I have just visited a jobbing shop that mills cams, gears and splined shafts on upright rotary tables. Its long shafts chatter because nothing holds the free end. The shop wants an adjustable tailstock: a centre on a stand that can be set for height and tilted for tapered work. Two dealers asked for the same thing, so plan on 300 a year at a factory cost of no more than 280 euros.

What it must fit:
- Milling tables with 14 mm T-slots to DIN 650, held down with M12 T-bolts. The centre must stand within 0.05 mm of the slot's middle, sideways.
- Rotary tables with centre heights of 125 and 160 mm. It must reach both when level, with 3 mm to spare either way for shimmed tables.
- The shop's own Morse 2 centres and 60 degree centre holes to DIN 332.

What it must do:
- Tilt at least 8 degrees each way from level.
- Move the centre at least 20 mm towards the work by hand, then lock it by hand without a tool.
- Hold 800 N along the centre and 500 N across it, in any direction, without slipping.
- Let go of a centre without a hammer, because they don't want blows on a machine they have just aligned.

One person lifts it on and off the table several times a week, so 13 kg is the limit. It works in chips and cutting fluid, and gets an oil can and a brush but no other care. Height and tilt may need a spanner, but a common one.

We mill, turn, grind, hone, weld and paint in house. Within an hour's drive we have iron and light-alloy foundries, a forge, a sheet-metal shop, a plastics moulder, a hardening shop, a plater and the usual fastener stockists.

**Design reasoning**

**What the cutter does to the stand**

The centre takes 800 N along its axis and 500 N across it. I take the centre fully advanced, with its point about 135 mm ahead of the stand's middle. At a centre height of 165 mm, the thrust and an upward 500 N tip the foot about its rear edge: (800 × 165 + 500 × 223) / 166 = about 1.5 kN in the front T-bolt. A sideways 500 N towards the foot's front edge, 38 mm from the bolts, is worse: 800 × 165 / 166 + 500 × 165 / (2 × 38) = about 1.9 kN. That is little for M12. Slip in the adjustable joints matters more, so I size those first.

**One flat face for height and tilt**

The two table heights differ by 35 mm. A packing block of that height under a fixed tailstock weighs about 5 kg at foot size and cannot match a shimmed table. A dovetail slide can, but it needs angled faces and a fitted gib, which the cost limit does not favour at 300 a year.

Tilt could come from a swivel plate between slide and head. A 90 × 132 × 20 mm iron plate weighs 1.7 kg. That brings the tailstock to about 13 kg, with nothing to spare, and moves the quill 20 mm further from its support.

So the head lies directly on one machined face of an L-shaped base. Two bolts pass through the head and a vertical slot in the upright. The upper bolt is the pivot. The lower one passes through a curved slot of 82.5 mm radius, whose ends stop the head at 10 degrees each way. Slackening two M12 nuts frees both movements, and one 18 mm spanner does it.

**Will the face slip?**

At 40 N m each nut gives about 40 / (0.21 × 0.012) = 16 kN. With friction of 0.15, each joint holds 2.4 kN. Resolving the worst thrust and side load about the two bolts puts about 1.5 kN on the pivot joint and 1.1 kN on the lower one.

Both bolts are 42CrMo4. Their smallest section is the 9.55 mm thread relief, where 16 kN gives 223 N/mm². Flats 14.6 mm apart sit in the 15 mm slot and stop the bolts turning.

**Raising the head in chips**

About 60 N has to be lifted. An M8 screw hangs in the top of the upright on two 4 mm pins that run in its groove. It drives a bronze block on the pivot bolt, and the bolt has a window for the screw. The block moves 50 mm in its pocket, which sets the centre between 115 and 165 mm.

The pocket opens to the back, away from the cutter and within reach of brush and oil can. The front shows only the 15 mm slot. The screw's upper end is plain, so a lowered head bares mostly smooth shank. Washers 48 mm across and 12 mm thick bridge the 28 mm pocket and the 15 mm slot below it, and press on the iron at each side.

The height knob's 17 mm hub lifts its star above the head's flange. The star's radius is 18.75 mm and the flange is only 17 mm from the screw's axis, so a star seated on the upright would foul a raised head.

**Feeding the centre and getting it out again**

A 25 mm quill carries the Morse 2 socket. A screw in line with it would load it squarely, but needs a threaded quill tail and a bolted rear plate. I put an M12 screw 22 mm below, tapped straight into the head and joined to the quill by a yoke. The price is a tipping moment of 800 × 0.022 = 17.6 N m, which the long barrel takes.

Thread and hub friction at 0.15 ask for about 1.9 N m at 800 N, or 70 N at the rim of a 54 mm knob.

A stop screw enters the barrel from below, and its dog stands in a slot through the quill. The slot's end stops the advance. After 32 mm of return a flat-ended centre's tail meets the dog, and 3 mm more, under two turns, pushes the centre out. About 12 mm of the feed screw's thread is then still in the head.

A tanged centre's tail is 11 mm longer and meets the dog after 21 mm. That sets the place of the stop screw and the length of the slot: with both 5 mm shorter to the rear, a tanged centre would have only about 16 mm, 4 mm too little.

**Gripping the quill without pushing it aside**

A set screw would mark the quill and push it across its 0.010 to 0.022 mm of play. Instead, the nose of the head is slit under the bore and a lever-operated nut draws it shut. A cross cut frees the rear jaw from the flange. With 100 N at 60 mm, the M10 stud pulls about 6 / (0.21 × 0.010) = 3 kN. A chosen shim sets where the lever comes to rest. A 25 mm steel ball knob covers the lever's M6 end, whose bare thread could cut the palm that pushes it.

The pivot bolt squeezes the middle of the barrel, so the bore there is opened to 25.5 mm over 70 mm. The quill runs on a land at each end.

**Iron where it is large, steel where it is worked**

Base and head are sand castings in grey iron. Both have complex shapes, and 300 a year pays for patterns but not for much fabrication and welding. They need draft of about 1.2 degrees or more, fillets, about 2.5 mm of machining stock and raised pads, with all holes drilled from solid.

The key groove locates the ground sliding face at 29 mm, and the head's ground back locates the honed bore, also at 29 mm. That puts the quill over the T-slot.

The quill is case-hardened 16MnCr5 and the centre O1 tool steel. Both are hardened to 60 HRC and ground. Screws, bolts and washers are turned, and yoke and block are milled from bar. The knobs are turned from iron bar with milled flutes, because the cost aim does not support a pattern for each. The lock hub is turned and welded to a bent rod, then zinc plated.

Nuts, key screws, pins, stud, shim, ball oiler and ball knob are bought to standard sizes.

**Putting it together**

1. Screw the keys under the base.
2. Pin the yoke to the quill, pass the feed screw through it and pin on the knob.
3. Fit oiler and stud to the head, wind in the quill and tighten the stop screw from below.
4. Put the lift block in its pocket, lay on the head and fit bolts, washers and nuts.
5. Run the lift screw down through the pivot bolt into the block, drive its two retaining pins and pin its knob.
6. Seat the centre, screw the ball knob on the lever, choose the shim and screw on the lever.

**Against the brief**

- Heights 125 and 160 mm with 3 mm spare: met, 115 to 165 mm when level.
- Tilt of 8 degrees each way: met, 10 degrees.
- Advance of 20 mm: met, 32 mm with a flat-ended centre and 32 - 11 = 21 mm with a tanged one. The last 1 mm is for a worn shank, which seats deeper.
- T-slot 14, M12 bolts, Morse 2, 60 degree point: met.
- 13 kg: met, 11.40 kg.
- Common spanner: met, 18 mm.
- Within 0.05 mm of the slot's middle: to be tested. The tolerances add up to about 0.03 mm. The keys' play adds up to 0.02 mm in an H8 slot, just the limit, but nearly 0.1 mm in an H12 slot, which misses and needs stepped keys ground to fit.
- 800 N and 500 N without slip: the clamped face holds by calculation at a friction of 0.15. Oil could make that 0.10, or 1.6 kN against 1.5 kN, so it must be tested oiled and the torque raised if it slips. The foot holds if its two T-bolts are tightened as hard: 2.4 kN at each against about 0.8 kN. The quill lock is to be tested; I estimate at least 1 kN of grip.
- Hand lock without a tool: the lever and its ball knob provide it; to be tested with the grip.
- Centre out without a hammer: to be tested.
- Chips, fluid and simple care: to be tested. Nothing is sealed, and the quill relies on its close fit and oil.
- 280 euros: not costed; castings, bought parts and machine time must be priced before release. The flat clamped face, bar-turned knobs and standard bought parts serve it.

Some weak spots stay open. Tilting moves the point by up to 24 mm at full swing, so height must be set again afterwards, within about 92 to 142 mm with the nose down and 139 to 189 mm with it up. With the quill fully out, the point misses 160 mm beyond about 2 degrees nose down, and 125 mm beyond about 4 degrees nose up. The shop must be asked which tapers it mills at each height; these two would need a longer slot and lift. Below a centre height of about 124 mm, some lift thread shows in the slot. I estimate sideways stiffness at 10 N/µm, so 500 N may move the point 0.05 mm; whether this cures the chatter needs a trial on a long shaft. The iron at the root of the cross cut sees an estimated 95 N/mm² when the lock is tight, and the first castings should be checked there. The iron's grade is not set yet and must suit that stress over repeated locking. Overtightening the pivot nut takes up a little of the quill's play, so the instructions must state its torque.

design.py (build123d, millimetres) builds the pieces and their assembly, and ends with product, the parts list, where each made piece names the folder of its shop programs. Its other words: bodies: what moves as one, the first standing still; joins: how the copies of a body hold; joints: a tree, each at 0 in the pose drawn; after: joints that move first; holds_by: the pair that keeps a setting, or hand, or load; stops: copies that meet at the end of a range; couples: gears, screws, belts and cables; order: each copy with the way it comes from, and how far; show: about six seconds of the product at work; stands: false if it is held, hung or bolted down; mounted: what a wall, door or bench holds; comes_out: pulls right out; carries: the load of its use; yearly: how many are made in a year; spec: the ratings, loads, sizes and flows of such a product; tolerances: datums, sizes and fits that matter, by piece.

FILE: design.py
"""Adjustable tailstock for a rotary table: a tilting head clamped to the face of an upright."""
from math import cos, radians, sin, tan

from build123d import *


PITCH = {5: 0.8, 6: 1, 8: 1.25, 10: 1.5, 12: 1.75}  # ISO metric coarse
STOCK, DRAFT = 2.5, 1.2  # castings: machining stock, least draft
PLAY, GROUND_PLAY, END_PLAY, TIGHT, EDGE = 0.04, 0.01, 0.2, 0.02, 0.5
PIN, PIN_L, KEEPER_L, SMALL_PIN, SMALL_PIN_L = 4, 20, 30, 3, 14  # ISO 8740 grooved pins, in drilled holes
YOKE_PIN_L = 28  # ISO 8748 coiled spring pin

# Base: origin on the sole, under the quill's axis
FOOT_X, FOOT_FRONT, FOOT_BACK, FLOOR, BASE_PARTING = 88.5, -38, 77, 14, 35
PAD_X, PAD_FRONT, PAD_TOP = 63, -33, 19
HEEL = [(BASE_PARTING, FOOT_X, PAD_TOP - 0.5), (54, FOOT_X - 7, PAD_TOP - 2), (FOOT_BACK, 60, FLOOR)]  # y, half width, height
RIB_X, RIB_W, RIB_HIGH, RIB_LOW = 53, 11, 32, 21
FACE_Y, FACE_X, FACE_LOW = 29, 42, 39  # the machined face that the head slides on
WALL_FRONT, WALL_X, KNEE, SHOULDER_X, SHOULDER, CROWN_R, TOP = 32, 59.5, 82, 45, 214, 125, 220
WALL_BACK, SPINE_Y, SPINE_W, SPINE_LOW, SPINE_TOP, RUN_OUT_Y = 60, 65, 54, 36, 203, 48
GUSSET_X, GUSSET_W, GUSSET_TOP = 41, 10, 135
T_SLOT, BOLT_X = 14, 77.5  # DIN 650 T-slot 14, for M12 T-bolts
KEY_X, KEY_L, KEY_W, KEY_H, KEY_R, GROOVE = 52, 22, T_SLOT - GROUND_PLAY / 2, 9, 1.5, 5
KEY_SCREW, KEY_HOLE, KEY_RECESS, KEY_WEB, KEY_TAP, KEY_DRILL = 5, 5.5, 9.5, 3.5, 10.5, 13
SLOT_W = 15

# Height setting
PIVOT_Z, LOWER, RAISE = 177, 36.5, 13.5  # centre height 115 to 165 when level
LIFT_Y, LIFT_JOURNAL, LIFT_THREAD, LIFT_CLEAR = 46, 16, 8, 8.5
LIFT_SPARE = 1.5  # the block meets its pocket's top before its thread meets the screw's plain shank
KEEPER_X, KEEPER_DOWN = 7, 9  # two pins that run in the lift screw's groove
BLOCK_W, BLOCK_T, BLOCK_UP, BLOCK_DOWN, BLOCK_R = 26, 16, 14, 22, 7
POCKET_Y, POCKET_W, POCKET_R = LIFT_Y - BLOCK_T / 2 - EDGE, 28, 6
POCKET_LOW, POCKET_TOP = PIVOT_Z - LOWER - BLOCK_DOWN, PIVOT_Z + RAISE + BLOCK_UP

# Head: origin on the pivot, x along the quill
TILT, SWING = 6.5, 10
FRONT, HEAD_PARTING, BARREL_DRAFT = -19, 24, 3
NOSE, TAIL, NOSE_BEVEL = -80.5, 77.5, 10
BARREL_TOP, BARREL_LOW, BELLY, BELLY_Y = -4, -40, -51.5, -11
LEVEL, LEVEL_PADS = -1, (-50, 56)  # two pads for a spirit level, and their inner ends
BOSS_R, LOBE_R, LOBE_LOW = 23, 19, -63
PLATE_Y, PLATE_X, PLATE_TOP, PLATE_LOW, ARCH = 20, 45, 31, -101, 6
ARC_R, ARC_W, ARC_PAD_W, ARC_PAD_Y = 82.5, 17.5, 33, 18.5
PIVOT, PIVOT_HEAD, PIVOT_HEAD_H, PIVOT_RECESS, CENTRE_HOLE = 20, 25.5, 8, 26.5, 3.5
OILER, OILER_AT = 6, (14.5, -29)  # DIN 3410 F
SLOT_LOW, SLOT_TOP = PIVOT_Z - LOWER - ARC_R - 3, PIVOT_Z + RAISE + 6

# Clamp bolts: 42CrMo4+QT, tightened to 40 N m
WASHER_D, WASHER_T, WASHER_HOLE = 48, 12, 13
CLAMP_THREAD, NECK, FLATS, NECK_END, BOLT_END = 12, 17, SLOT_W - 0.4, SPINE_Y - 2, SPINE_Y + WASHER_T + 15
PASSAGE_Y, PASSAGE_L, PASSAGE_W = LIFT_Y + 1, 12, 9.5
DOME, DOME_H, DOME_COLLAR, DOME_COLLAR_H = 24, 25, 28, 2.5

# Quill and feed
QUILL, QUILL_Z, QUILL_NOSE, QUILL_L = 25, -25.5, -79, 181
CHAMBER, CHAMBER_X = 25.5, 35
ADVANCE, RETRACT, EJECT = 20, 12, 3  # wound back past its stroke, the quill leaves the centre on the stop screw; a tanged centre meets it 11 sooner
MORSE, MORSE_TAPER, MORSE_L = 17.78, 0.05, 64  # Morse 2, DIN 228
SOCKET_DRILL, SOCKET_L, TANG_SLOT, CENTRE_IN = 14.5, 67, 6.6, TIGHT / MORSE_TAPER
CENTRE_D, CENTRE_OUT, POINT = 18, 36, 60  # DIN 806
SPIGOT, YOKE_T, YOKE_W, FEED_DROP = 16, 12, 26, 22
FEED_THREAD, FEED_L, FEED_JOURNAL, COLLAR, COLLAR_H = 12, 52, 12, 17, 4
FEED_BOSS_R, FEED_BOSS_X, FEED_RAMP = 12, 23, 14
FEED_TAP, FEED_DRILL = 51, 56
STOP_THREAD, STOP_L, DOG, DOG_L = 8, 24, 6.4, 12.5
STOP_HEAD, STOP_HEAD_H, STOP_RECESS, STOP_KEY, STOP_KEY_L = 13, 4.5, 14, 4, 2.5
FEED_Z = QUILL_Z - FEED_DROP
CENTRE_END = CENTRE_IN + MORSE_L
STOP_X, STOP_Z = QUILL_NOSE + CENTRE_END + RETRACT + DOG / 2, QUILL_Z - STOP_L
STOP_FROM, STOP_TO = CENTRE_END - EJECT, CENTRE_END + RETRACT + DOG + ADVANCE
MARK_W, MARK_DEPTH, MARK_AT = 0.6, 0.3, QUILL_L - 5  # ring that shows the end of the stroke

# Quill lock
LOCK_AT, LOCK_THREAD, LOCK_HOLE = (-60.5, -46.5), 10, 11
SLIT, SAW_D, SAW_AT, CROSS_AT = 2, 100, (-56, -79), (-48, 38, -62)
STUD_IN, STUD_OUT, STUD_THREAD = 20, 40, 26  # DIN 835
HUB_D, HUB_FOOT, HUB_END, HUB_L = 21, 16, 14, 19
SHIM_T = 1  # DIN 988, chosen so that the lever locks hanging down: 0.1 turns it 24 degrees
LEVER_D, LEVER_SEAT, LEVER_ROOT, LEVER_BEND, LEVER_R, LEVER_ARM = 8, 7.5, 9, 45, 20, 42
TIP_THREAD, TIP_L = 6, 11  # takes a DIN 319 ball knob
BALL, BALL_H = 25, 22.5

# Star knobs: across, height and crown of the star, hub and the step at its root, flutes, bore, cross pin
KNOB_BLEND = 2.5
HEIGHT_KNOB = dict(d=37.5, h=12, crown=4.5, hub=14.5, hub_l=17, step=0, lobes=5, flute=14, deep=4.5, bore=8, bore_l=16, pin=SMALL_PIN, pin_at=8, pin_turn=45)
FEED_KNOB = dict(d=54, h=15, crown=3, hub=18, hub_l=18, step=1, lobes=6, flute=16, deep=4.5, bore=10, bore_l=19, pin=PIN, pin_at=7, pin_turn=-38)


def across(y):
    """The upright plane at y, facing the front."""
    return Plane.XZ.offset(-y)


def outline(plane, corners):
    """A face from corners (u, v, radius)."""
    with BuildSketch(plane) as sketch:
        Polygon(*[c[:2] for c in corners], align=None)
        for u, v, radius in corners:
            if radius:
                fillet(sketch.vertices().sort_by_distance((u, v))[0], radius)
    return sketch.sketch.face()


def both_sides(corners):
    return corners + [(-u, v, r) for u, v, r in corners[::-1] if u]


def drafted(sketch, y, angle=DRAFT, edge=0):
    """An upright sketch drawn out to y with draft, its far edge rounded."""
    start = sketch.center().Y
    way = Vector(0, y - start, 0).normalized()
    with BuildPart() as part:
        extrude(sketch, abs(y - start), dir=way)
        draft(part.faces().filter_by(Plane.XZ, reverse=True), Plane((0, start, 0), z_dir=way), angle)
        if edge:
            fillet(part.faces().sort_by(Axis((0, 0, 0), way))[-1].edges(), edge)
    return part.part


def roots(part, y):
    """The edges where pads and ribs stand on the wall at y."""
    wall = part.faces().filter_by(Plane.XZ).filter_by_position(Axis.Y, y - 0.1, y + 0.1)[0]
    return [edge for wire in wall.inner_wires() for edge in wire.edges()]


def blend(body, y, radius, half_width, low, high):
    """The fillet where a body runs into a wall at y; it fades out at the wall's edges."""
    with BuildPart() as part:
        add(body)
        extrude(outline(across(y), both_sides([(300, -300, 0), (300, 300, 0)])), -1)
        fillet(roots(part, y), radius)
        add(drafted(outline(across(y), both_sides([(half_width, low, 0), (half_width, high, 0)])), y - radius - 1, 35), mode=Mode.INTERSECT)
    return part.part


def turned(profile):
    """A solid of revolution from (radius, z), listed along z."""
    with BuildPart() as part:
        with BuildSketch(Plane.XZ):
            Polygon((0, profile[0][1]), *profile, (0, profile[-1][1]), align=None)
        revolve(axis=Axis.Z)
    return part.part


def drilled(at, way, d, depth, tap_depth=0):
    """The room of a drilled hole with its point; with tap_depth, d is the thread."""
    r = (d - PITCH[d] if tap_depth else d) / 2
    mouth = [(d / 2, 0), (d / 2, tap_depth), (r, tap_depth)] if tap_depth else [(r, 0)]
    return Plane(at, z_dir=way) * turned([*mouth, (r, depth), (0.05, depth + (r - 0.05) * tan(radians(20)))])


def threaded_end(d, shoulder, tip):
    """Profile of a thread: relief, crest, chamfer."""
    root, relief = d / 2 - 0.7 * PITCH[d], shoulder + 2 * PITCH[d]
    return [(root, shoulder), (root, relief), (d / 2, relief), (d / 2, tip - 0.7 * PITCH[d]), (root, tip)]


def lean(length):
    return length * tan(radians(DRAFT))


def foot_section(y, rib_top):
    less = lean(BASE_PARTING - y)
    edge, floor, rib = FOOT_X - less, FLOOR - less, RIB_W / 2 - less / 1.1
    return outline(across(y), both_sides([(edge, -STOCK - lean(y - FOOT_FRONT), 0), (edge, floor, 0), (RIB_X + rib + 2, floor, 4), (RIB_X + rib - 0.5, rib_top, 4),
                                          (RIB_X - rib + 0.5, rib_top, 4), (RIB_X - rib - 2, floor, 5)]))


def base_casting():
    wall = outline(across(BASE_PARTING), both_sides([(WALL_X, 1, 0), (WALL_X, KNEE, 200), (SHOULDER_X, SHOULDER, 5), (0, TOP + 7, CROWN_R)]))
    face = outline(across(BASE_PARTING), both_sides([(0, FACE_LOW - 4, 180), (FACE_X + 1, FACE_LOW + 4, 3), (FACE_X + 2, SHOULDER, 4), (0, TOP + 6.7, CROWN_R)]))
    with BuildPart() as upright:
        add(drafted(wall, WALL_BACK, edge=2.5))
        # spine for the clamp washers, and two gussets
        add(drafted(outline(across(WALL_BACK), both_sides([(SPINE_W / 2, SPINE_LOW, 8), (SPINE_W / 2, SPINE_TOP, 8)])), SPINE_Y + STOCK, 5))
        for x in (GUSSET_X, -GUSSET_X):
            ends = [(WALL_BACK, GUSSET_W / 2, GUSSET_TOP), (FOOT_BACK - 3, GUSSET_W / 2 - 1, FLOOR + 1)]
            loft([outline(across(y), [(x - w, 8, 3), (x + w, 8, 3), (x + w, z, 3), (x - w, z, 3)]) for y, w, z in ends], ruled=True)
        fillet(roots(upright, WALL_BACK), 3)
        add(drafted(wall, WALL_FRONT, edge=2.5))
        add(drafted(face, FACE_Y - STOCK, 2))
    with BuildPart() as casting:
        # foot with two ribs that rise to the upright
        loft([foot_section(BASE_PARTING, RIB_HIGH), foot_section(FOOT_FRONT, RIB_LOW)], ruled=True)
        fillet(casting.faces().sort_by(Axis.Y)[0].edges().filter_by_position(Axis.Z, FLOOR - 3, RIB_HIGH), 3)
        add(blend(casting.part, WALL_FRONT, 3.5, WALL_X - 3, 5, FACE_LOW))
        # bolting pads
        for side in (1, -1):
            pad = [(PAD_X - 6, 9, 0), (FOOT_X, 9, 0), (FOOT_X, PAD_TOP + STOCK + 1, 0), (PAD_X + 2, PAD_TOP + STOCK + 1, 0)]
            pad = drafted(outline(across(BASE_PARTING), [(side * x, z, r) for x, z, r in pad][::side]), PAD_FRONT)
            add(pad.fillet(3.5, pad.faces().sort_by(Axis.Y)[0].edges().filter_by(Axis.X, reverse=True)))
        # heel with its corners cut off
        sole = -STOCK - lean(BASE_PARTING - FOOT_FRONT)
        loft([outline(across(y), both_sides([(x, sole + lean(y - BASE_PARTING), 0), (x, z, 2)])) for y, x, z in HEEL], ruled=True)
        add(upright.part)
    return casting.part


def make_base():
    with BuildPart() as base:
        add(base_casting())
        # sole, top, sliding face, spine and pads
        split(bisect_by=Plane.XY)
        split(bisect_by=Plane.XY.offset(TOP), keep=Keep.BOTTOM)
        extrude(outline(across(FACE_Y), both_sides([(SHOULDER_X, RIB_HIGH, 0), (SHOULDER_X, TOP, 0)])), 5, mode=Mode.SUBTRACT)
        extrude(outline(across(SPINE_Y), both_sides([(SPINE_W / 2, RIB_HIGH, 0), (SPINE_W / 2, TOP, 0)])), -5, mode=Mode.SUBTRACT)
        with Locations(*[(s * (PAD_X + 14), 0, PAD_TOP + 5) for s in (1, -1)]):
            Box(30, 2 * BASE_PARTING + 2, 10, mode=Mode.SUBTRACT)
        # key groove and bolt slots
        Box(2 * FOOT_X, T_SLOT, 2 * GROOVE, mode=Mode.SUBTRACT)
        with BuildSketch():
            with GridLocations(2 * FOOT_X, 0, 2, 1):
                SlotCenterToCenter(2 * (FOOT_X - BOLT_X), T_SLOT)
        extrude(amount=PAD_TOP, mode=Mode.SUBTRACT)
        add([drilled((x, 0, GROOVE), (0, 0, 1), KEY_SCREW, KEY_DRILL, KEY_TAP) for x in (KEY_X, -KEY_X)], mode=Mode.SUBTRACT)
        # slot for both clamp bolts
        with BuildSketch(across(FACE_Y)):
            SlotCenterPoint((0, (SLOT_LOW + SLOT_TOP) / 2), (0, SLOT_TOP), SLOT_W)
        extrude(amount=FACE_Y - SPINE_Y, mode=Mode.SUBTRACT)
        with BuildSketch(across(RUN_OUT_Y)):
            SlotCenterPoint((0, SLOT_LOW), (0, SPINE_LOW - 1), SLOT_W)
        extrude(amount=RUN_OUT_Y - SPINE_Y, mode=Mode.SUBTRACT)
        # pocket for the lift block, open to the back, away from the cutter, for brush and oil can
        with BuildSketch(across(POCKET_Y)):
            with Locations((0, (POCKET_LOW + POCKET_TOP) / 2)):
                RectangleRounded(POCKET_W, POCKET_TOP - POCKET_LOW, POCKET_R)
        extrude(amount=POCKET_Y - SPINE_Y, mode=Mode.SUBTRACT)
        with Locations((0, LIFT_Y, TOP)):
            CounterSinkHole(LIFT_JOURNAL / 2, LIFT_JOURNAL / 2 + 0.3, TOP - POCKET_TOP + 1, 90)
        with Locations(across(FACE_Y)), Locations((KEEPER_X, TOP - KEEPER_DOWN), (-KEEPER_X, TOP - KEEPER_DOWN)):
            Hole(PIN / 2)
    return base.part


def arc_slot(y, width):
    with BuildSketch(across(y)) as sketch:
        with BuildLine():
            arc = CenterArc((0, 0), ARC_R, -90 - SWING, 2 * SWING)
        SlotArc(arc, width)
    return sketch.sketch.face()


def belly_section(x, y, low, radius):
    return outline(Plane.YZ.offset(x), [(FRONT + 0.3, BARREL_LOW, 0), (y, low, radius), (HEAD_PARTING, low - 1, 0), (HEAD_PARTING, BARREL_LOW, 0)])


def head_casting():
    nose, tail, pad = NOSE - STOCK + 1, TAIL + STOCK - 0.5, LEVEL + STOCK - 1
    # barrel: level pads, pivot boss and lock lobe
    side = outline(across(FRONT), [
        (nose, LOBE_LOW, LOBE_R + 2), (LOCK_AT[0] + LOBE_R, LOBE_LOW, LOBE_R), (LOCK_AT[0] + LOBE_R + 0.5, BARREL_LOW, 3.5), (tail, BARREL_LOW, 0), (tail, pad, 0),
        (LEVEL_PADS[1] + 2, pad, 0), (LEVEL_PADS[1] - 4, BARREL_TOP, 6), (BOSS_R + 0.5, BARREL_TOP, 5), (BOSS_R - 1, BOSS_R, BOSS_R),
        (1 - BOSS_R, BOSS_R, BOSS_R), (-BOSS_R - 0.5, BARREL_TOP, 5), (LEVEL_PADS[0] + 3, BARREL_TOP, 6), (LEVEL_PADS[0] - 1.5, pad, 0),
        (NOSE + NOSE_BEVEL + 1.5, pad, 0), (nose, LEVEL - NOSE_BEVEL - 1.5, 0)])
    plate = outline(across(HEAD_PARTING), both_sides([(20, PLATE_LOW, 120), (PLATE_X, PLATE_LOW + ARCH, 8), (PLATE_X, PLATE_TOP - ARCH, 4), (26, PLATE_TOP, 70)]))
    with BuildPart() as casting:
        add(drafted(side, HEAD_PARTING, -BARREL_DRAFT))
        add(blend(casting.part, PLATE_Y, 2.5, PLATE_X - 3.5, QUILL_Z, PLATE_TOP))
        add(drafted(side, FRONT - STOCK, BARREL_DRAFT))
        # belly under the quill, deepening into the feed screw's boss
        shallow, deep = (BELLY_Y, BELLY, 8), (-6, FEED_Z - FEED_BOSS_R, FEED_BOSS_R)
        stations = [(LOCK_AT[0], *shallow), (FEED_BOSS_X - FEED_RAMP, *shallow), (FEED_BOSS_X, *deep), (tail + 3, *deep)]
        belly = loft([belly_section(*s) for s in stations], ruled=True)
        add(blend(belly, PLATE_Y, 2.5, PLATE_X - 3.5, -ARC_R, BARREL_LOW - 2))
        split(bisect_by=Plane((tail - 0.2, FRONT, 0), z_dir=(-1, lean(1), 0)))
        # flange and apron, with the pad of the curved slot
        add(drafted(plate, PLATE_Y, 3, edge=3))
        add(drafted(plate, FACE_Y + STOCK, 3))
        add(drafted(arc_slot(PLATE_Y + 2, ARC_PAD_W + 1.5), ARC_PAD_Y - STOCK, 15))
    return casting.part


def make_head():
    with BuildPart() as head:
        add(head_casting())
        # back, front and both ends; level pads; slot pad
        with Locations(((NOSE + TAIL) / 2, (FRONT + FACE_Y) / 2, 0)):
            Box(TAIL - NOSE, FACE_Y - FRONT, 300, mode=Mode.INTERSECT)
        with Locations(*[(s * (PLATE_X + 21), 0, LEVEL + 5) for s in (1, -1)]):
            Box(40, 60, 10, mode=Mode.SUBTRACT)
        extrude(arc_slot(ARC_PAD_Y, ARC_PAD_W + 2), 5, mode=Mode.SUBTRACT)
        extrude(arc_slot(FACE_Y, ARC_W), FACE_Y - ARC_PAD_Y, mode=Mode.SUBTRACT)
        with Locations(across(FRONT)):
            CounterBoreHole(PIVOT / 2, PIVOT_RECESS / 2, PIVOT_HEAD_H)
            with Locations(LOCK_AT):
                CounterBoreHole(LOCK_THREAD / 2, LOCK_HOLE / 2, -FRONT)
            with Locations(OILER_AT):
                Hole(OILER / 2, -FRONT)
        with Locations(Plane.YZ), Locations((0, QUILL_Z)):
            Hole(QUILL / 2)
        add(drilled((TAIL, 0, FEED_Z), (-1, 0, 0), FEED_THREAD, FEED_DRILL, FEED_TAP), mode=Mode.SUBTRACT)
        # the quill runs on two lands; between them, where the pivot bolt squeezes the barrel, the bore stands clear
        with Locations(Plane.YZ), Locations((0, QUILL_Z)):
            Cylinder(CHAMBER / 2, 2 * CHAMBER_X, mode=Mode.SUBTRACT)
        # seat and thread of the stop screw, from below
        with Locations(Plane((STOP_X, 0, STOP_Z - STOP_HEAD_H), z_dir=(0, 0, -1))):
            CounterBoreHole(STOP_THREAD / 2, STOP_RECESS / 2, STOP_HEAD_H, STOP_L)
        # the slit lets the nose close on the quill, and a cross cut frees its rear jaw from the flange
        with BuildSketch(Plane.XZ):
            SlotCenterPoint((NOSE, SAW_AT[1]), SAW_AT, SAW_D)
        extrude(amount=SLIT / 2, both=True, mode=Mode.SUBTRACT)
        with Locations(CROSS_AT):
            Cylinder(SAW_D / 2, SLIT, rotation=(0, 90, 0), mode=Mode.SUBTRACT)
    return head.part


def bolt_end(seat, neck):
    # Neck and thread of a clamp bolt whose head bears at y = seat
    return [(neck / 2, 0), (neck / 2, NECK_END - seat - EDGE), (neck / 2 - EDGE, NECK_END - seat), *threaded_end(CLAMP_THREAD, NECK_END - seat, BOLT_END - seat)]


def flats(start):
    # What two flats take off a neck, so that the upright's slot keeps it from turning
    with BuildPart() as cut:
        with Locations((0, 0, start)), GridLocations(FLATS + 5, 0, 2, 1):
            Box(5, PIVOT, 40, align=(Align.CENTER, Align.CENTER, Align.MIN))
    return cut.part


def knob_spigot(knob, shoulder):
    r, end = (knob["bore"] - PLAY) / 2, shoulder - knob["bore_l"] + 3
    return [(r - EDGE, end), (r, end + EDGE), (r, shoulder)]


PIVOT_SEAT = FRONT + PIVOT_HEAD_H
PIVOT_FLATS = FACE_Y - 1 - PIVOT_SEAT
PIVOT_PROFILE = [(PIVOT_HEAD / 2 - EDGE, -PIVOT_HEAD_H), (PIVOT_HEAD / 2, EDGE - PIVOT_HEAD_H), (PIVOT_HEAD / 2, 0), *bolt_end(PIVOT_SEAT, PIVOT - PLAY)]


def make_pivot_bolt():
    with BuildPart() as bolt:
        add(turned(PIVOT_PROFILE))
        add(flats(PIVOT_FLATS), mode=Mode.SUBTRACT)
        with Locations((0, 0, -PIVOT_HEAD_H)):
            Cone(CENTRE_HOLE / 2, 0, CENTRE_HOLE * cos(radians(30)), align=(Align.CENTER, Align.CENTER, Align.MIN), mode=Mode.SUBTRACT)
        # the lift screw passes through, with room for the bolt to float when its nut is slack, and to turn until its flats bear
        with BuildSketch(Plane.XZ):
            with Locations((0, PASSAGE_Y - PIVOT_SEAT)):
                SlotOverall(PASSAGE_L, PASSAGE_W, rotation=90)
        extrude(amount=PIVOT, both=True, mode=Mode.SUBTRACT)
    return bolt.part


TILT_FLATS = FACE_Y - 1 - ARC_PAD_Y
TILT_PROFILE = [(DOME_COLLAR / 2 - EDGE, -DOME_COLLAR_H), (DOME_COLLAR / 2, EDGE - DOME_COLLAR_H), (DOME_COLLAR / 2, 0), *bolt_end(ARC_PAD_Y, NECK)]


def make_tilt_bolt():
    with BuildPart() as bolt:
        add(turned([(DOME / 2, DOME / 2 - DOME_H), (DOME / 2, -DOME_COLLAR_H), *TILT_PROFILE]))
        with Locations((0, 0, DOME / 2 - DOME_H)):
            Sphere(DOME / 2, arc_size2=0, align=(Align.CENTER, Align.CENTER, Align.MAX))
        add(flats(TILT_FLATS), mode=Mode.SUBTRACT)
    return bolt.part


WASHER_PROFILE = [(WASHER_D / 2 - EDGE, 0), (WASHER_D / 2, EDGE), (WASHER_D / 2, WASHER_T - 2), (WASHER_D / 2 - 2, WASHER_T)]


def make_clamp_washer():
    # Bridges the lift pocket, and presses the upright's cheeks straight against the head
    with BuildPart() as washer:
        add(turned(WASHER_PROFILE))
        Hole(WASHER_HOLE / 2)
    return washer.part


BLOCK_OUTLINE = both_sides([(BLOCK_W / 2, -BLOCK_DOWN, BLOCK_R), (BLOCK_W / 2, BLOCK_UP, BLOCK_R)])


def make_lift_block():
    # The nut that carries the pivot
    with BuildPart() as block:
        extrude(outline(Plane.XZ, BLOCK_OUTLINE), BLOCK_T / 2, both=True)
        with Locations(Plane.XZ):
            Hole(PIVOT / 2)
        with Locations((0, 0, BLOCK_UP)):
            CounterBoreHole(LIFT_THREAD / 2, LIFT_CLEAR / 2, BLOCK_UP)
    return block.part


KEEPER_W, KEEPER_ROOT = PIN + 2 * END_PLAY, KEEPER_X - PIN / 2 - END_PLAY
LIFT_R, LIFT_NECK = (LIFT_JOURNAL - PLAY) / 2, TOP - POCKET_TOP - 0.5
LIFT_PLAIN, LIFT_L = LIFT_NECK + BLOCK_UP + PIVOT / 2 - LIFT_SPARE, TOP - POCKET_LOW - 0.5
LIFT_PROFILE = [*knob_spigot(HEIGHT_KNOB, END_PLAY), (LIFT_R, END_PLAY), (LIFT_R, KEEPER_DOWN - KEEPER_W / 2), (KEEPER_ROOT, KEEPER_DOWN - KEEPER_W / 2),
                (KEEPER_ROOT, KEEPER_DOWN + KEEPER_W / 2), (LIFT_R, KEEPER_DOWN + KEEPER_W / 2), (LIFT_R, LIFT_NECK - EDGE), (LIFT_R - EDGE, LIFT_NECK),
                (LIFT_THREAD / 2, LIFT_NECK), (LIFT_THREAD / 2, LIFT_PLAIN), *threaded_end(LIFT_THREAD, LIFT_PLAIN, LIFT_L)]


def make_lift_screw():
    # Hangs by its groove on the two keeper pins, z downward; plain above the nut's reach, where a lowered head bares the slot
    with BuildPart() as screw:
        add(turned(LIFT_PROFILE))
        with Locations(Plane.YZ), Locations((0, -HEIGHT_KNOB["pin_at"])):
            Hole(SMALL_PIN / 2)
    return screw.part


FEED_R, FEED_SEAT = FEED_JOURNAL / 2 - PLAY, -YOKE_T - END_PLAY
FEED_PROFILE = [*knob_spigot(FEED_KNOB, FEED_SEAT), (FEED_R - 0.3, FEED_SEAT), (FEED_R, FEED_SEAT + 0.3), (FEED_R, 0), (COLLAR / 2, 0), (COLLAR / 2, COLLAR_H - 1),
                (COLLAR / 2 - 1, COLLAR_H), *threaded_end(FEED_THREAD, COLLAR_H, FEED_L)]


def make_feed_screw():
    with BuildPart() as screw:
        add(turned(FEED_PROFILE))
        with Locations(Plane.YZ), Locations((0, FEED_SEAT - FEED_KNOB["pin_at"])):
            Hole(PIN / 2)
    return screw.part


def star(d, lobes, flute, deep, pin_turn, grow=0):
    with BuildSketch() as sketch:
        Circle(d / 2 + grow)
        with PolarLocations(d / 2 - deep + flute, lobes, 180 / lobes - pin_turn):
            Circle(flute - grow, mode=Mode.SUBTRACT)
        fillet(sketch.vertices(), KNOB_BLEND + grow)
    return sketch.sketch.face()


def knob_hub(hub, hub_l, step):
    """Profile of a knob's hub, from its chamfered foot to where it blends into the star."""
    r, root = hub / 2, hub_l - KNOB_BLEND - EDGE
    return [(r - 0.8, 0), (r, 0.8)] + ([(r, root), (r + step, root)] if step else [])


def star_knob(d, h, crown, hub, hub_l, step, lobes, flute, deep, bore, bore_l, pin, pin_at, pin_turn):
    rim = d / 2 + EDGE
    with BuildPart() as knob:
        with BuildSketch(Plane.XZ) as half:
            with BuildLine():
                Polyline((0, hub_l + h + crown), (0, bore / 2 + EDGE), (bore / 2 + EDGE, 0), *knob_hub(hub, hub_l, step),
                         (hub / 2 + step, hub_l), (rim - 1.5, hub_l), (rim, hub_l + 1.5), (rim, hub_l + h))
                TangentArc((0, hub_l + h + crown), (rim, hub_l + h), tangent=(1, 0))
            make_face()
            fillet(half.vertices().sort_by_distance((hub / 2 + step, hub_l))[0], KNOB_BLEND)
        revolve(axis=Axis.Z)
        extrude(star(d, lobes, flute, deep, pin_turn), hub_l + h + crown + 1, dir=(0, 0, 1), mode=Mode.INTERSECT)
        add(drilled((0, 0, 0), (0, 0, 1), bore, bore_l), mode=Mode.SUBTRACT)
        with Locations(Plane.YZ), Locations((0, pin_at)):
            Hole(pin / 2)
    return knob.part


def make_height_knob():
    return star_knob(**HEIGHT_KNOB)


def make_feed_knob():
    return star_knob(**FEED_KNOB)


def morse(z):
    """Radius of the Morse 2 taper, z behind its gauge line."""
    return (MORSE - MORSE_TAPER * z) / 2


QUILL_R, SPIGOT_R = (QUILL - GROUND_PLAY) / 2, (SPIGOT - GROUND_PLAY) / 2
TAPER_L = (MORSE - SOCKET_DRILL) / MORSE_TAPER


def make_quill():
    with BuildPart() as quill:
        add(turned([(QUILL_R - EDGE, 0), (QUILL_R, EDGE), (QUILL_R, MARK_AT), (QUILL_R - MARK_DEPTH, MARK_AT), (QUILL_R - MARK_DEPTH, MARK_AT + MARK_W), (QUILL_R, MARK_AT + MARK_W),
                    (QUILL_R, QUILL_L), (SPIGOT_R, QUILL_L), (SPIGOT_R, QUILL_L + YOKE_T - EDGE), (SPIGOT_R - EDGE, QUILL_L + YOKE_T)]))
        # Morse 2 socket
        add(drilled((0, 0, 0), (0, 0, 1), SOCKET_DRILL, SOCKET_L), mode=Mode.SUBTRACT)
        add(turned([(morse(0), 0), (morse(TAPER_L), TAPER_L)]), mode=Mode.SUBTRACT)
        # DIN 228 tang slot, lengthened for the stop screw's dog; it never leaves the barrel
        with BuildSketch(Plane.YZ):
            with Locations((0, (STOP_FROM + STOP_TO) / 2)):
                SlotOverall(STOP_TO - STOP_FROM, TANG_SLOT, rotation=90)
        extrude(amount=QUILL, both=True, mode=Mode.SUBTRACT)
        with Locations(Plane.XZ), Locations((0, QUILL_L + YOKE_T / 2)):
            Hole(PIN / 2)
    return quill.part


STOP_PROFILE = [(STOP_HEAD / 2 - 2.5, -STOP_HEAD_H), (STOP_HEAD / 2, 2.5 - STOP_HEAD_H), (STOP_HEAD / 2, 0), *threaded_end(STOP_THREAD, 0, STOP_L - DOG_L)[:-1],
                (DOG / 2, STOP_L - DOG_L), (DOG / 2, STOP_L - EDGE), (DOG / 2 - EDGE, STOP_L)]


def make_stop_screw():
    # Seats on its head; the long dog keys the quill, stops it both ways and ejects the centre
    with BuildPart() as screw:
        add(turned(STOP_PROFILE))
        add(drilled((0, 0, -STOP_HEAD_H), (0, 0, 1), STOP_KEY + 0.1, STOP_KEY_L + EDGE), mode=Mode.SUBTRACT)
        with BuildSketch(Plane.XY.offset(-STOP_HEAD_H)):
            RegularPolygon(STOP_KEY / 2, 6, major_radius=False)
        extrude(amount=STOP_KEY_L, mode=Mode.SUBTRACT)
    return screw.part


POINT_FLAT = 0.3  # the ground point ends in a small land
CENTRE_PROFILE = [(POINT_FLAT, -CENTRE_OUT), (CENTRE_D / 2, (CENTRE_D / 2 - POINT_FLAT) / tan(radians(POINT / 2)) - CENTRE_OUT),
                  (CENTRE_D / 2, (MORSE - CENTRE_D) / MORSE_TAPER), (morse(MORSE_L - 1), MORSE_L - 1), (morse(MORSE_L) - 1, MORSE_L)]


def make_centre():
    return turned(CENTRE_PROFILE)


def make_yoke():
    with BuildPart() as yoke:
        with BuildSketch():
            SlotCenterPoint((FEED_DROP / 2, 0), (0, 0), YOKE_W)
        extrude(amount=YOKE_T)
        Hole(SPIGOT / 2)
        with Locations((FEED_DROP, 0)):
            Hole(FEED_JOURNAL / 2)
        chamfer(yoke.edges().filter_by(Plane.XY), EDGE)
        with Locations(Plane.XZ), Locations((0, YOKE_T / 2)):
            Hole(PIN / 2)
    return yoke.part


def make_lock_hub():
    with BuildPart() as hub:
        with BuildSketch(Plane.XZ):
            with BuildLine():
                Polyline((HUB_END / 2, HUB_L), (0, HUB_L), (0, 0), (HUB_FOOT / 2, 0))
                ThreePointArc((HUB_FOOT / 2, 0), (HUB_D / 2, HUB_L / 2), (HUB_END / 2, HUB_L))
            make_face()
        revolve(axis=Axis.Z)
        Hole(LOCK_THREAD / 2)
        with Locations(Plane.YZ.offset(HUB_D / 2)), Locations((0, HUB_L / 2)):  # seat that the lever is welded in
            Hole(LEVER_D / 2 + 0.05, HUB_D / 2 - LEVER_SEAT)
    return hub.part


def make_lock_lever():
    """The arm lies along z, from the bend to the threaded tip."""
    with BuildPart() as lever:
        with BuildLine(Plane.XZ) as path:
            bend = JernArc((0, 0), (0, -1), LEVER_R, LEVER_BEND)
            PolarLine(bend @ 1, LEVER_ROOT, LEVER_BEND - 90)
        with BuildSketch():
            Circle(LEVER_D / 2)
        sweep(path=path.wire())
        add(turned([(LEVER_D / 2, 0), (LEVER_D / 2, LEVER_ARM - TIP_L), *threaded_end(TIP_THREAD, LEVER_ARM - TIP_L, LEVER_ARM)]))
    return lever.part


def make_key():
    # Tenon, 14 h6, for a DIN 650 T-slot
    with BuildPart() as key:
        Box(KEY_L, KEY_W, KEY_H, align=(Align.CENTER, Align.CENTER, Align.MIN))
        fillet(key.edges().filter_by(Axis.Z), KEY_R)
        chamfer(key.edges().filter_by(Plane.XY), EDGE)
        with Locations((0, 0, KEY_H)):
            CounterBoreHole(KEY_HOLE / 2, KEY_RECESS / 2, KEY_H - KEY_WEB)
    return key.part


def make_pin(d, length):
    # Over its ridges, as the hole has squeezed them
    r = (d + TIGHT) / 2
    return turned([(0.4 * d, 0), (r, 0.1 * d), (r, length - 0.1 * d), (0.4 * d, length)])


def make_spring_pin(d, length):
    with BuildPart() as pin:
        add(make_pin(d, length))
        Hole(d / 4)
    return pin.part


def make_shim():
    with BuildPart() as shim:
        Cylinder(HUB_FOOT / 2, SHIM_T, align=(Align.CENTER, Align.CENTER, Align.MIN))
        Hole(LOCK_THREAD / 2 + 0.1)
    return shim.part


def make_ball_knob():
    with BuildPart() as knob:
        with Locations((0, 0, BALL_H - BALL / 2)):
            Sphere(BALL / 2)
        split(bisect_by=Plane.XY)
        add(drilled((0, 0, 0), (0, 0, 1), TIP_THREAD, TIP_L + 1, TIP_L), mode=Mode.SUBTRACT)
    return knob.part


def make_nut():
    with BuildPart() as nut:
        with BuildSketch():
            RegularPolygon(9, 6, major_radius=False)
        extrude(amount=10.8)
        add(turned([(9, 0), (10.5, 1.2), (10.5, 9.6), (9, 10.8)]), mode=Mode.INTERSECT)
        Hole(CLAMP_THREAD / 2)
    return nut.part


def make_key_screw():
    with BuildPart() as screw:
        add(turned([(1.9, -12), (2.5, -11.4), (2.5, 0), (4.25, 0), (4.25, 4.5), (3.85, 5)]))
        with BuildSketch(Plane.XY.offset(5)):
            RegularPolygon(2, 6, major_radius=False)
        extrude(amount=-2.5, mode=Mode.SUBTRACT)
    return screw.part


def make_stud():
    r = LOCK_THREAD / 2
    return turned([(r - 1, -STUD_IN), (r, 1 - STUD_IN), (r, STUD_OUT - 1), (r - 1, STUD_OUT)])


def make_oiler():
    # Its thin shell, as the hole has squeezed it
    r = OILER / 2 + TIGHT / 4
    with BuildPart() as oiler:
        add(turned([(r - EDGE, -5.5), (r, -5), (r, 0.2), (r - 0.3, EDGE), (2, EDGE), (1.3, -0.5)]))
        with Locations((0, 0, -1)):
            Sphere(1.5)
    return oiler.part

# Places: the keys' undersides are at z = 0
ALONG, BACKWARD, FORWARD, FLIP = Rot(0, 90, 0), Rot(-90, 0, 0), Rot(90, 0, 0), Rot(180, 0, 0)
LEVER_SWING, LEVER_TWIST, HEIGHT_TURN, FEED_TURN = 8, 17, -52, -135
ROOT_WAY = Vector(sin(radians(LEVER_BEND)), 0, -cos(radians(LEVER_BEND)))
ROOT_END = Vector(LEVER_R * (1 + ROOT_WAY.Z), 0, -LEVER_R * ROOT_WAY.X) + ROOT_WAY * LEVER_ROOT
at_base = Pos(0, 0, KEY_H - GROOVE)
at_pivot = at_base * Pos(0, 0, PIVOT_Z)
at_bolts = [at_pivot, at_pivot * Pos(0, 0, -ARC_R)]
at_keys = [at_base * Pos(x, 0, GROOVE) * FLIP for x in (-KEY_X, KEY_X)]
at_lift = at_base * Pos(0, LIFT_Y, TOP) * Rot(0, 0, HEIGHT_TURN)
at_head = at_pivot * Rot(0, TILT, 0)
at_quill = at_head * Pos(QUILL_NOSE, 0, QUILL_Z) * ALONG
at_yoke = at_quill * Pos(0, 0, QUILL_L)
at_feed = at_yoke * Pos(FEED_DROP, 0, -END_PLAY / 2) * Rot(0, 0, FEED_TURN)
at_feed_knob = at_feed * Pos(0, 0, -FEED_SEAT)
at_lock = at_head * Pos(LOCK_AT[0], 0, LOCK_AT[1]) * FORWARD
at_hub = at_lock * Pos(0, 0, SHIM_T - FRONT) * Rot(0, 0, LEVER_SWING - 90)
at_lever = at_hub * Pos(LEVER_SEAT, 0, HUB_L / 2) * Rot(LEVER_TWIST, 90 - LEVER_BEND, 180) * Pos(-ROOT_END)

if __name__ == "__main__":
    key, key_screw, washer, nut, keeper = make_key(), make_key_screw(), make_clamp_washer(), make_nut(), make_pin(PIN, KEEPER_L)
    assembly = Compound(children=[
        at_base * make_base(),  # Base-1
        *[place * key for place in at_keys],  # Key
        *[place * Pos(0, 0, KEY_WEB) * key_screw for place in at_keys],  # Key screw
        at_lift * FLIP * make_lift_screw(),  # Lift screw-1
        at_lift * make_height_knob(),  # Height knob-1
        at_lift * Pos(-SMALL_PIN_L / 2, 0, HEIGHT_KNOB["pin_at"]) * ALONG * make_pin(SMALL_PIN, SMALL_PIN_L),  # Height knob pin-1
        *[at_base * Pos(x, FACE_Y + END_PLAY, TOP - KEEPER_DOWN) * BACKWARD * keeper for x in (-KEEPER_X, KEEPER_X)],  # Keeper pin
        at_pivot * Pos(0, LIFT_Y, 0) * make_lift_block(),  # Lift block-1
        at_bolts[0] * Pos(0, PIVOT_SEAT, 0) * BACKWARD * make_pivot_bolt(),  # Pivot bolt-1
        at_bolts[1] * Pos(0, ARC_PAD_Y, 0) * BACKWARD * make_tilt_bolt(),  # Tilt bolt-1
        *[place * Pos(0, SPINE_Y, 0) * BACKWARD * washer for place in at_bolts],  # Clamp washer
        *[place * Pos(0, SPINE_Y + WASHER_T, 0) * BACKWARD * nut for place in at_bolts],  # Clamp nut
        at_head * make_head(),  # Head-1
        at_head * Pos(OILER_AT[0], FRONT, OILER_AT[1]) * FORWARD * make_oiler(),  # Oiler-1
        at_head * Pos(STOP_X, 0, STOP_Z) * make_stop_screw(),  # Stop screw-1
        at_quill * make_quill(),  # Quill-1
        at_quill * Pos(0, 0, CENTRE_IN) * make_centre(),  # Centre-1
        at_yoke * make_yoke(),  # Yoke-1
        at_yoke * Pos(0, YOKE_PIN_L / 2, YOKE_T / 2) * FORWARD * make_spring_pin(PIN, YOKE_PIN_L),  # Yoke pin-1
        at_feed * FLIP * make_feed_screw(),  # Feed screw-1
        at_feed_knob * make_feed_knob(),  # Feed knob-1
        at_feed_knob * Pos(-PIN_L / 2, 0, FEED_KNOB["pin_at"]) * ALONG * make_pin(PIN, PIN_L),  # Feed knob pin-1
        at_lock * Pos(0, 0, -SLIT / 2) * make_stud(),  # Lock stud-1
        at_lock * Pos(0, 0, -FRONT) * make_shim(),  # Lock shim-1
        at_hub * make_lock_hub(),  # Lock hub-1
        at_lever * make_lock_lever(),  # Lock lever-1
        at_lever * Pos(0, 0, LEVER_ARM - TIP_L) * make_ball_knob(),  # Ball knob-1
    ])


def point(place, z=0):
    return list((place * Pos(0, 0, z)).position)


def thread(male, d, start, end):
    start, end = ([0, 0, p] if isinstance(p, (int, float)) else p for p in (start, end))
    return {"male": male, "d": d, "pitch": PITCH[d], "from": start, "to": end}


def made(folder, material, finish, *threads):
    return {"folder": folder, "material": material, "finish": finish, "threads": list(threads)}


def put(names, way, travel):
    return {"put": names.split(", "), "from": list(way), "travel": travel}


UP, BACK, AHEAD = Vector(0, 0, 1), Vector(0, 1, 0), -at_head.x_axis.direction
LIFT_RATE, FEED_RATE = PITCH[LIFT_THREAD] / 360, PITCH[FEED_THREAD] / 360
SLACK = {"pivot nut": 60, "tilt nut": 60}

product = {
    "name": "Adjustable tailstock for a rotary table",
    "yearly": 300,
    "pieces": {
        "Base": made("base", "cast iron", "#565a54 paint", *[thread(False, KEY_SCREW, [x, 0, GROOVE], [x, 0, GROOVE + KEY_TAP]) for x in (-KEY_X, KEY_X)]),
        "Head": made("head", "cast iron", "#7a6c62 paint", thread(False, FEED_THREAD, [TAIL, 0, FEED_Z], [TAIL - FEED_TAP, 0, FEED_Z]),
                     thread(False, LOCK_THREAD, *[[LOCK_AT[0], y, LOCK_AT[1]] for y in (SLIT / 2, HEAD_PARTING)]),
                     thread(False, STOP_THREAD, *[[STOP_X, 0, z] for z in (STOP_Z, QUILL_Z - CHAMBER / 2)])),
        "Key": made("key", "steel C45", "blackened steel"),
        "Lift screw": made("lift_screw", "steel C45", "blackened steel", thread(True, LIFT_THREAD, LIFT_PLAIN, LIFT_L)),
        "Lift block": made("lift_block", "phosphor bronze", "bronze", thread(False, LIFT_THREAD, -BLOCK_DOWN, -PIVOT / 2)),
        "Height knob": made("height_knob", "cast iron", "cast iron"),
        "Pivot bolt": made("pivot_bolt", "alloy steel 42CrMo4", "blackened steel", thread(True, CLAMP_THREAD, NECK_END - PIVOT_SEAT, BOLT_END - PIVOT_SEAT)),
        "Tilt bolt": made("tilt_bolt", "alloy steel 42CrMo4", "blackened steel", thread(True, CLAMP_THREAD, NECK_END - ARC_PAD_Y, BOLT_END - ARC_PAD_Y)),
        "Clamp washer": made("clamp_washer", "steel C45", "blackened steel"),
        "Stop screw": made("stop_screw", "alloy steel 42CrMo4", "blackened steel", thread(True, STOP_THREAD, 0, STOP_L - DOG_L)),
        "Quill": made("quill", "case-hardening steel 16MnCr5", "steel"),
        "Centre": made("centre", "tool steel O1", "steel"),
        "Yoke": made("yoke", "steel C45", "#7a6c62 paint"),
        "Feed screw": made("feed_screw", "steel C45", "blackened steel", thread(True, FEED_THREAD, COLLAR_H, FEED_L)),
        "Feed knob": made("feed_knob", "cast iron", "cast iron"),
        "Lock hub": made("lock_hub", "mild steel S235", "zinc steel", thread(False, LOCK_THREAD, 0, HUB_L)),
        "Lock lever": made("lock_lever", "structural steel S355", "zinc steel", thread(True, TIP_THREAD, LEVER_ARM - TIP_L, LEVER_ARM)),
        "Key screw": {"bought": "ISO4762 M5x12"},
        "Clamp nut": {"bought": "ISO4032 M12"},
        "Keeper pin": {"bought": "ISO 8740 grooved pin 4 x 30", "material": "steel", "finish": "blackened steel", "grams": 3},
        "Feed knob pin": {"bought": "ISO 8740 grooved pin 4 x 20", "material": "steel", "finish": "steel", "grams": 2},
        "Height knob pin": {"bought": "ISO 8740 grooved pin 3 x 14", "material": "steel", "finish": "steel", "grams": 1},
        "Yoke pin": {"bought": "ISO 8748 heavy coiled spring pin 4 x 28", "material": "spring steel", "finish": "steel", "grams": 2},
        "Oiler": {"bought": "DIN 3410 F press-in ball oiler 6 x 6", "material": "steel", "finish": "steel", "grams": 1},
        "Lock shim": {"bought": "DIN 988 shim washer 10 x 16 x 1", "material": "steel", "finish": "steel", "grams": 1},
        "Ball knob": {"bought": "DIN 319 ball knob 25 with M6 thread, steel", "material": "steel", "finish": "steel", "grams": 60,
                      "threads": [thread(False, TIP_THREAD, 0, TIP_L)]},
        "Lock stud": {"bought": "DIN 835 stud M10 x 40 with thread lock patch", "material": "steel", "finish": "blackened steel", "grams": 33,
                      "threads": [thread(True, LOCK_THREAD, 0, -STUD_IN), thread(True, LOCK_THREAD, STUD_OUT - STUD_THREAD, STUD_OUT)]},
    },
    "bodies": {
        "base": ["Base-1"],
        "lift screw": ["Lift screw-1", "Height knob-1", "Height knob pin-1"],
        "carriage": ["Lift block-1", "Pivot bolt-1", "Clamp washer-1", "Clamp washer-2"],  # each washer lies loose on its own bolt
        "tilt bolt": ["Tilt bolt-1"],
        "pivot nut": ["Clamp nut-1"],
        "tilt nut": ["Clamp nut-2"],
        "head": ["Head-1", "Oiler-1", "Stop screw-1", "Lock stud-1", "Lock shim-1"],
        "quill": ["Quill-1", "Centre-1", "Yoke-1", "Yoke pin-1"],
        "feed screw": ["Feed screw-1", "Feed knob-1", "Feed knob pin-1"],
        "lever": ["Lock hub-1", "Lock lever-1", "Ball knob-1"],
    },
    "joins": [["Keeper pin-1", "Base-1", "press"], ["Keeper pin-2", "Base-1", "press"], ["Oiler-1", "Head-1", "press"],
              ["Centre-1", "Quill-1", "press"],  # a self-holding Morse taper, which the stop screw frees
              ["Height knob pin-1", "Height knob-1", "press"], ["Height knob pin-1", "Lift screw-1", "press"],
              ["Feed knob pin-1", "Feed knob-1", "press"], ["Feed knob pin-1", "Feed screw-1", "press"],
              ["Yoke pin-1", "Yoke-1", "press"], ["Yoke pin-1", "Quill-1", "press"], ["Lock lever-1", "Lock hub-1", "weld"]],
    "joints": [
        {"name": "height knob", "type": "hinge", "on": "base", "moves": "lift screw", "at": point(at_lift), "axis": list(-UP), "range": [-LOWER / LIFT_RATE, RAISE / LIFT_RATE], "after": SLACK},
        {"name": "height", "type": "slide", "on": "base", "moves": "carriage", "at": point(at_lift, PIVOT_Z - TOP), "axis": list(UP), "range": [-LOWER, RAISE], "after": SLACK},
        # the tilt bolt rides in the apron's curved slot, not on the carriage, and floats as far as its nut is slackened
        {"name": "tilt bolt float", "type": "slide", "on": "carriage", "moves": "tilt bolt", "at": point(at_bolts[1] * BACKWARD, LIFT_Y), "axis": list(-BACK), "range": [0, 0.25], "after": SLACK},
        *[{"name": name, "type": "screw", "on": bolt, "moves": name, "at": point(place * BACKWARD, SPINE_Y + WASHER_T), "axis": list(BACK), "pitch": PITCH[CLAMP_THREAD],
           "range": [0, 360 * (BOLT_END - SPINE_Y - WASHER_T) / PITCH[CLAMP_THREAD]], "comes_out": True} for name, bolt, place in zip(SLACK, ("carriage", "tilt bolt"), at_bolts)],
        {"name": "tilt", "type": "hinge", "on": "carriage", "moves": "head", "at": point(at_pivot), "axis": list(BACK), "range": [-SWING - TILT, SWING - TILT], "after": SLACK,
         "holds_by": ["Tilt bolt-1", "Head-1"]},  # both bolts press the head on the upright, whose friction keeps tilt and height
        {"name": "lock", "type": "screw", "on": "head", "moves": "lever", "at": point(at_hub), "axis": list(-BACK), "pitch": PITCH[LOCK_THREAD], "range": [0, 360 * HUB_L / PITCH[LOCK_THREAD]],
         "comes_out": True, "holds_by": ["Lock hub-1", "Lock shim-1"]},
        # the working stroke, which ends where the centre meets the stop screw; two more turns of the knob push the centre out
        {"name": "quill", "type": "slide", "on": "head", "moves": "quill", "at": point(at_quill, QUILL_L / 2), "axis": list(AHEAD), "range": [-RETRACT, ADVANCE], "after": {"lock": 60},
         "holds_by": ["Head-1", "Quill-1"]},
        {"name": "feed knob", "type": "hinge", "on": "quill", "moves": "feed screw", "at": point(at_feed), "axis": list(AHEAD), "range": [-RETRACT / FEED_RATE, ADVANCE / FEED_RATE], "after": {"lock": 60}},
    ],
    "couples": [{"follows": "height", "drive": "height knob", "ratio": LIFT_RATE, "between": ["Lift block-1", "Lift screw-1"]},
                {"follows": "quill", "drive": "feed knob", "ratio": FEED_RATE, "between": ["Head-1", "Feed screw-1"]}],
    "stops": [*[{"joint": "height", "at": at, "between": ["Lift block-1", "Base-1"]} for at in (-LOWER, RAISE)],
              *[{"joint": "tilt", "at": at - TILT, "between": ["Head-1", "Tilt bolt-1"]} for at in (-SWING, SWING)],
              *[{"joint": "quill", "at": at, "between": [copy, "Stop screw-1"]} for at, copy in ((-RETRACT, "Centre-1"), (ADVANCE, "Quill-1"))]],
    # threaded pieces are turned in along these ways, and the feed knob winds in the last of the quill's
    "order": [
        {"put": ["Base-1"]}, put("Key-1, Key-2", -UP, 15), put("Key screw-1, Key screw-2", -UP, 25),
        {"group": "quill", "steps": [{"put": ["Quill-1"]}, put("Yoke-1", -AHEAD, 20), put("Yoke pin-1", -BACK, 35), put("Feed screw-1", AHEAD, 215),
                                     put("Feed knob-1", -AHEAD, 25), put("Feed knob pin-1", at_feed.x_axis.direction, 35)]},
        {"group": "head", "steps": [{"put": ["Head-1"]}, put("Oiler-1", -BACK, 15), put("Lock stud-1", -BACK, 50), put("@quill", -AHEAD, 165),
                                    put("Stop screw-1", -at_head.z_axis.direction, 30)]},
        put("Lift block-1", BACK, 35), put("@head", -BACK, 80), put("Pivot bolt-1, Tilt bolt-1", -BACK, 115),
        put("Clamp washer-1, Clamp washer-2", BACK, 35), put("Clamp nut-1, Clamp nut-2", BACK, 25),
        put("Lift screw-1", UP, 110), put("Keeper pin-1, Keeper pin-2", BACK, 40), put("Height knob-1", UP, 25), put("Height knob pin-1", at_lift.x_axis.direction, 30),
        put("Centre-1", AHEAD, 75), put("Lock shim-1", -BACK, 30),
        {"group": "lever", "steps": [{"put": ["Lock hub-1"]}, put("Lock lever-1", at_hub.x_axis.direction, 10),
                                      put("Ball knob-1", at_lever.z_axis.direction, 20)]}, put("@lever", -BACK, 30),
    ],
    "show": [{"move": SLACK, "seconds": 0.5}, {"move": {"tilt": -TILT}, "seconds": 0.8}, {"move": {"height knob": (125 - PIVOT_Z - QUILL_Z) / LIFT_RATE}, "seconds": 2},
             {"move": {"pivot nut": 0, "tilt nut": 0, "lock": 60}, "seconds": 0.6}, {"move": {"feed knob": 16 / FEED_RATE}, "seconds": 2}, {"move": {"lock": 0}, "seconds": 0.6}],
    "tolerances": {
        # key groove to sliding face, and the head's back to its bore, put the centre over the T-slot within 0.03
        "Base": {"datums": [[0, FOOT_FRONT / 2, 0], [0, T_SLOT / 2, GROOVE / 2]],
                 "features": [{"at": [0, -T_SLOT / 2, GROOVE / 2], "place": 0.015}, {"at": [FACE_X / 2, FACE_Y, KNEE], "place": 0.01}]},
        "Key": {"datums": [[KEY_L / 3, 0, 0], [0, KEY_W / 2, KEY_H / 2]], "features": [{"at": [0, -KEY_W / 2, KEY_H / 2], "place": 0.005}]},
        # the quill has 0.01 to 0.022 of play: it slides with the head clamped, and the slit nose still grips it
        "Head": {"datums": [[PLATE_X / 2, FACE_Y, QUILL_Z], [PIVOT / 2, PLATE_Y, 0]],
                 "features": [{"at": [x, 0, QUILL_Z + QUILL / 2], "size": [0, 0.006], "position": 0.02, "ra": 0.4} for x in (NOSE + 20, TAIL - 20)]},
        "Quill": {"features": [{"at": [0, QUILL_R, QUILL_L / 2], "size": [-0.006, 0], "ra": 0.4}]},
        # the feed screw keeps its end play in the yoke
        "Yoke": {"datums": [[FEED_DROP / 2, 0, 0], [SPIGOT / 2, 0, YOKE_T / 2]], "features": [{"at": [FEED_DROP / 2, 0, YOKE_T], "place": 0.05}]},
        "Feed screw": {"datums": [[COLLAR / 2 - 1, 0, 0], [FEED_R, 0, FEED_SEAT / 2]], "features": [{"at": [FEED_R - 0.6, 0, FEED_SEAT], "place": 0.05}]},
        # cross pin holes are reamed through both pieces at assembly
        "together": [["Feed knob", "Feed screw"], ["Height knob", "Lift screw"], ["Yoke", "Quill"]],
    },
    "stands": False,
    "mounted": ["Base-1"],  # by two T-bolts of the milling machine
    "carries": [{"on": ["Centre-1"], "newtons": 500}],
    "spec": {"mates": [["Quill-1", "MT2 socket"], ["Centre-1", "MT2 shank"], ["Key-1", "table tenon 14"]], "size": [261, 167, 258], "grams": 11400,
             "work": [{"drive": "feed knob", "by": "hand", "out": "quill", "travel": ADVANCE + RETRACT, "newtons": 800},
                      {"drive": "height knob", "by": "hand", "out": "height", "travel": LOWER + RAISE, "newtons": 60}],
             "loads": [{"on": "Centre-1", "newtons": 800, "way": list(-AHEAD), "at": point(at_quill, -CENTRE_OUT)}, {"joint": "lock", "newtons": 100}]},
}
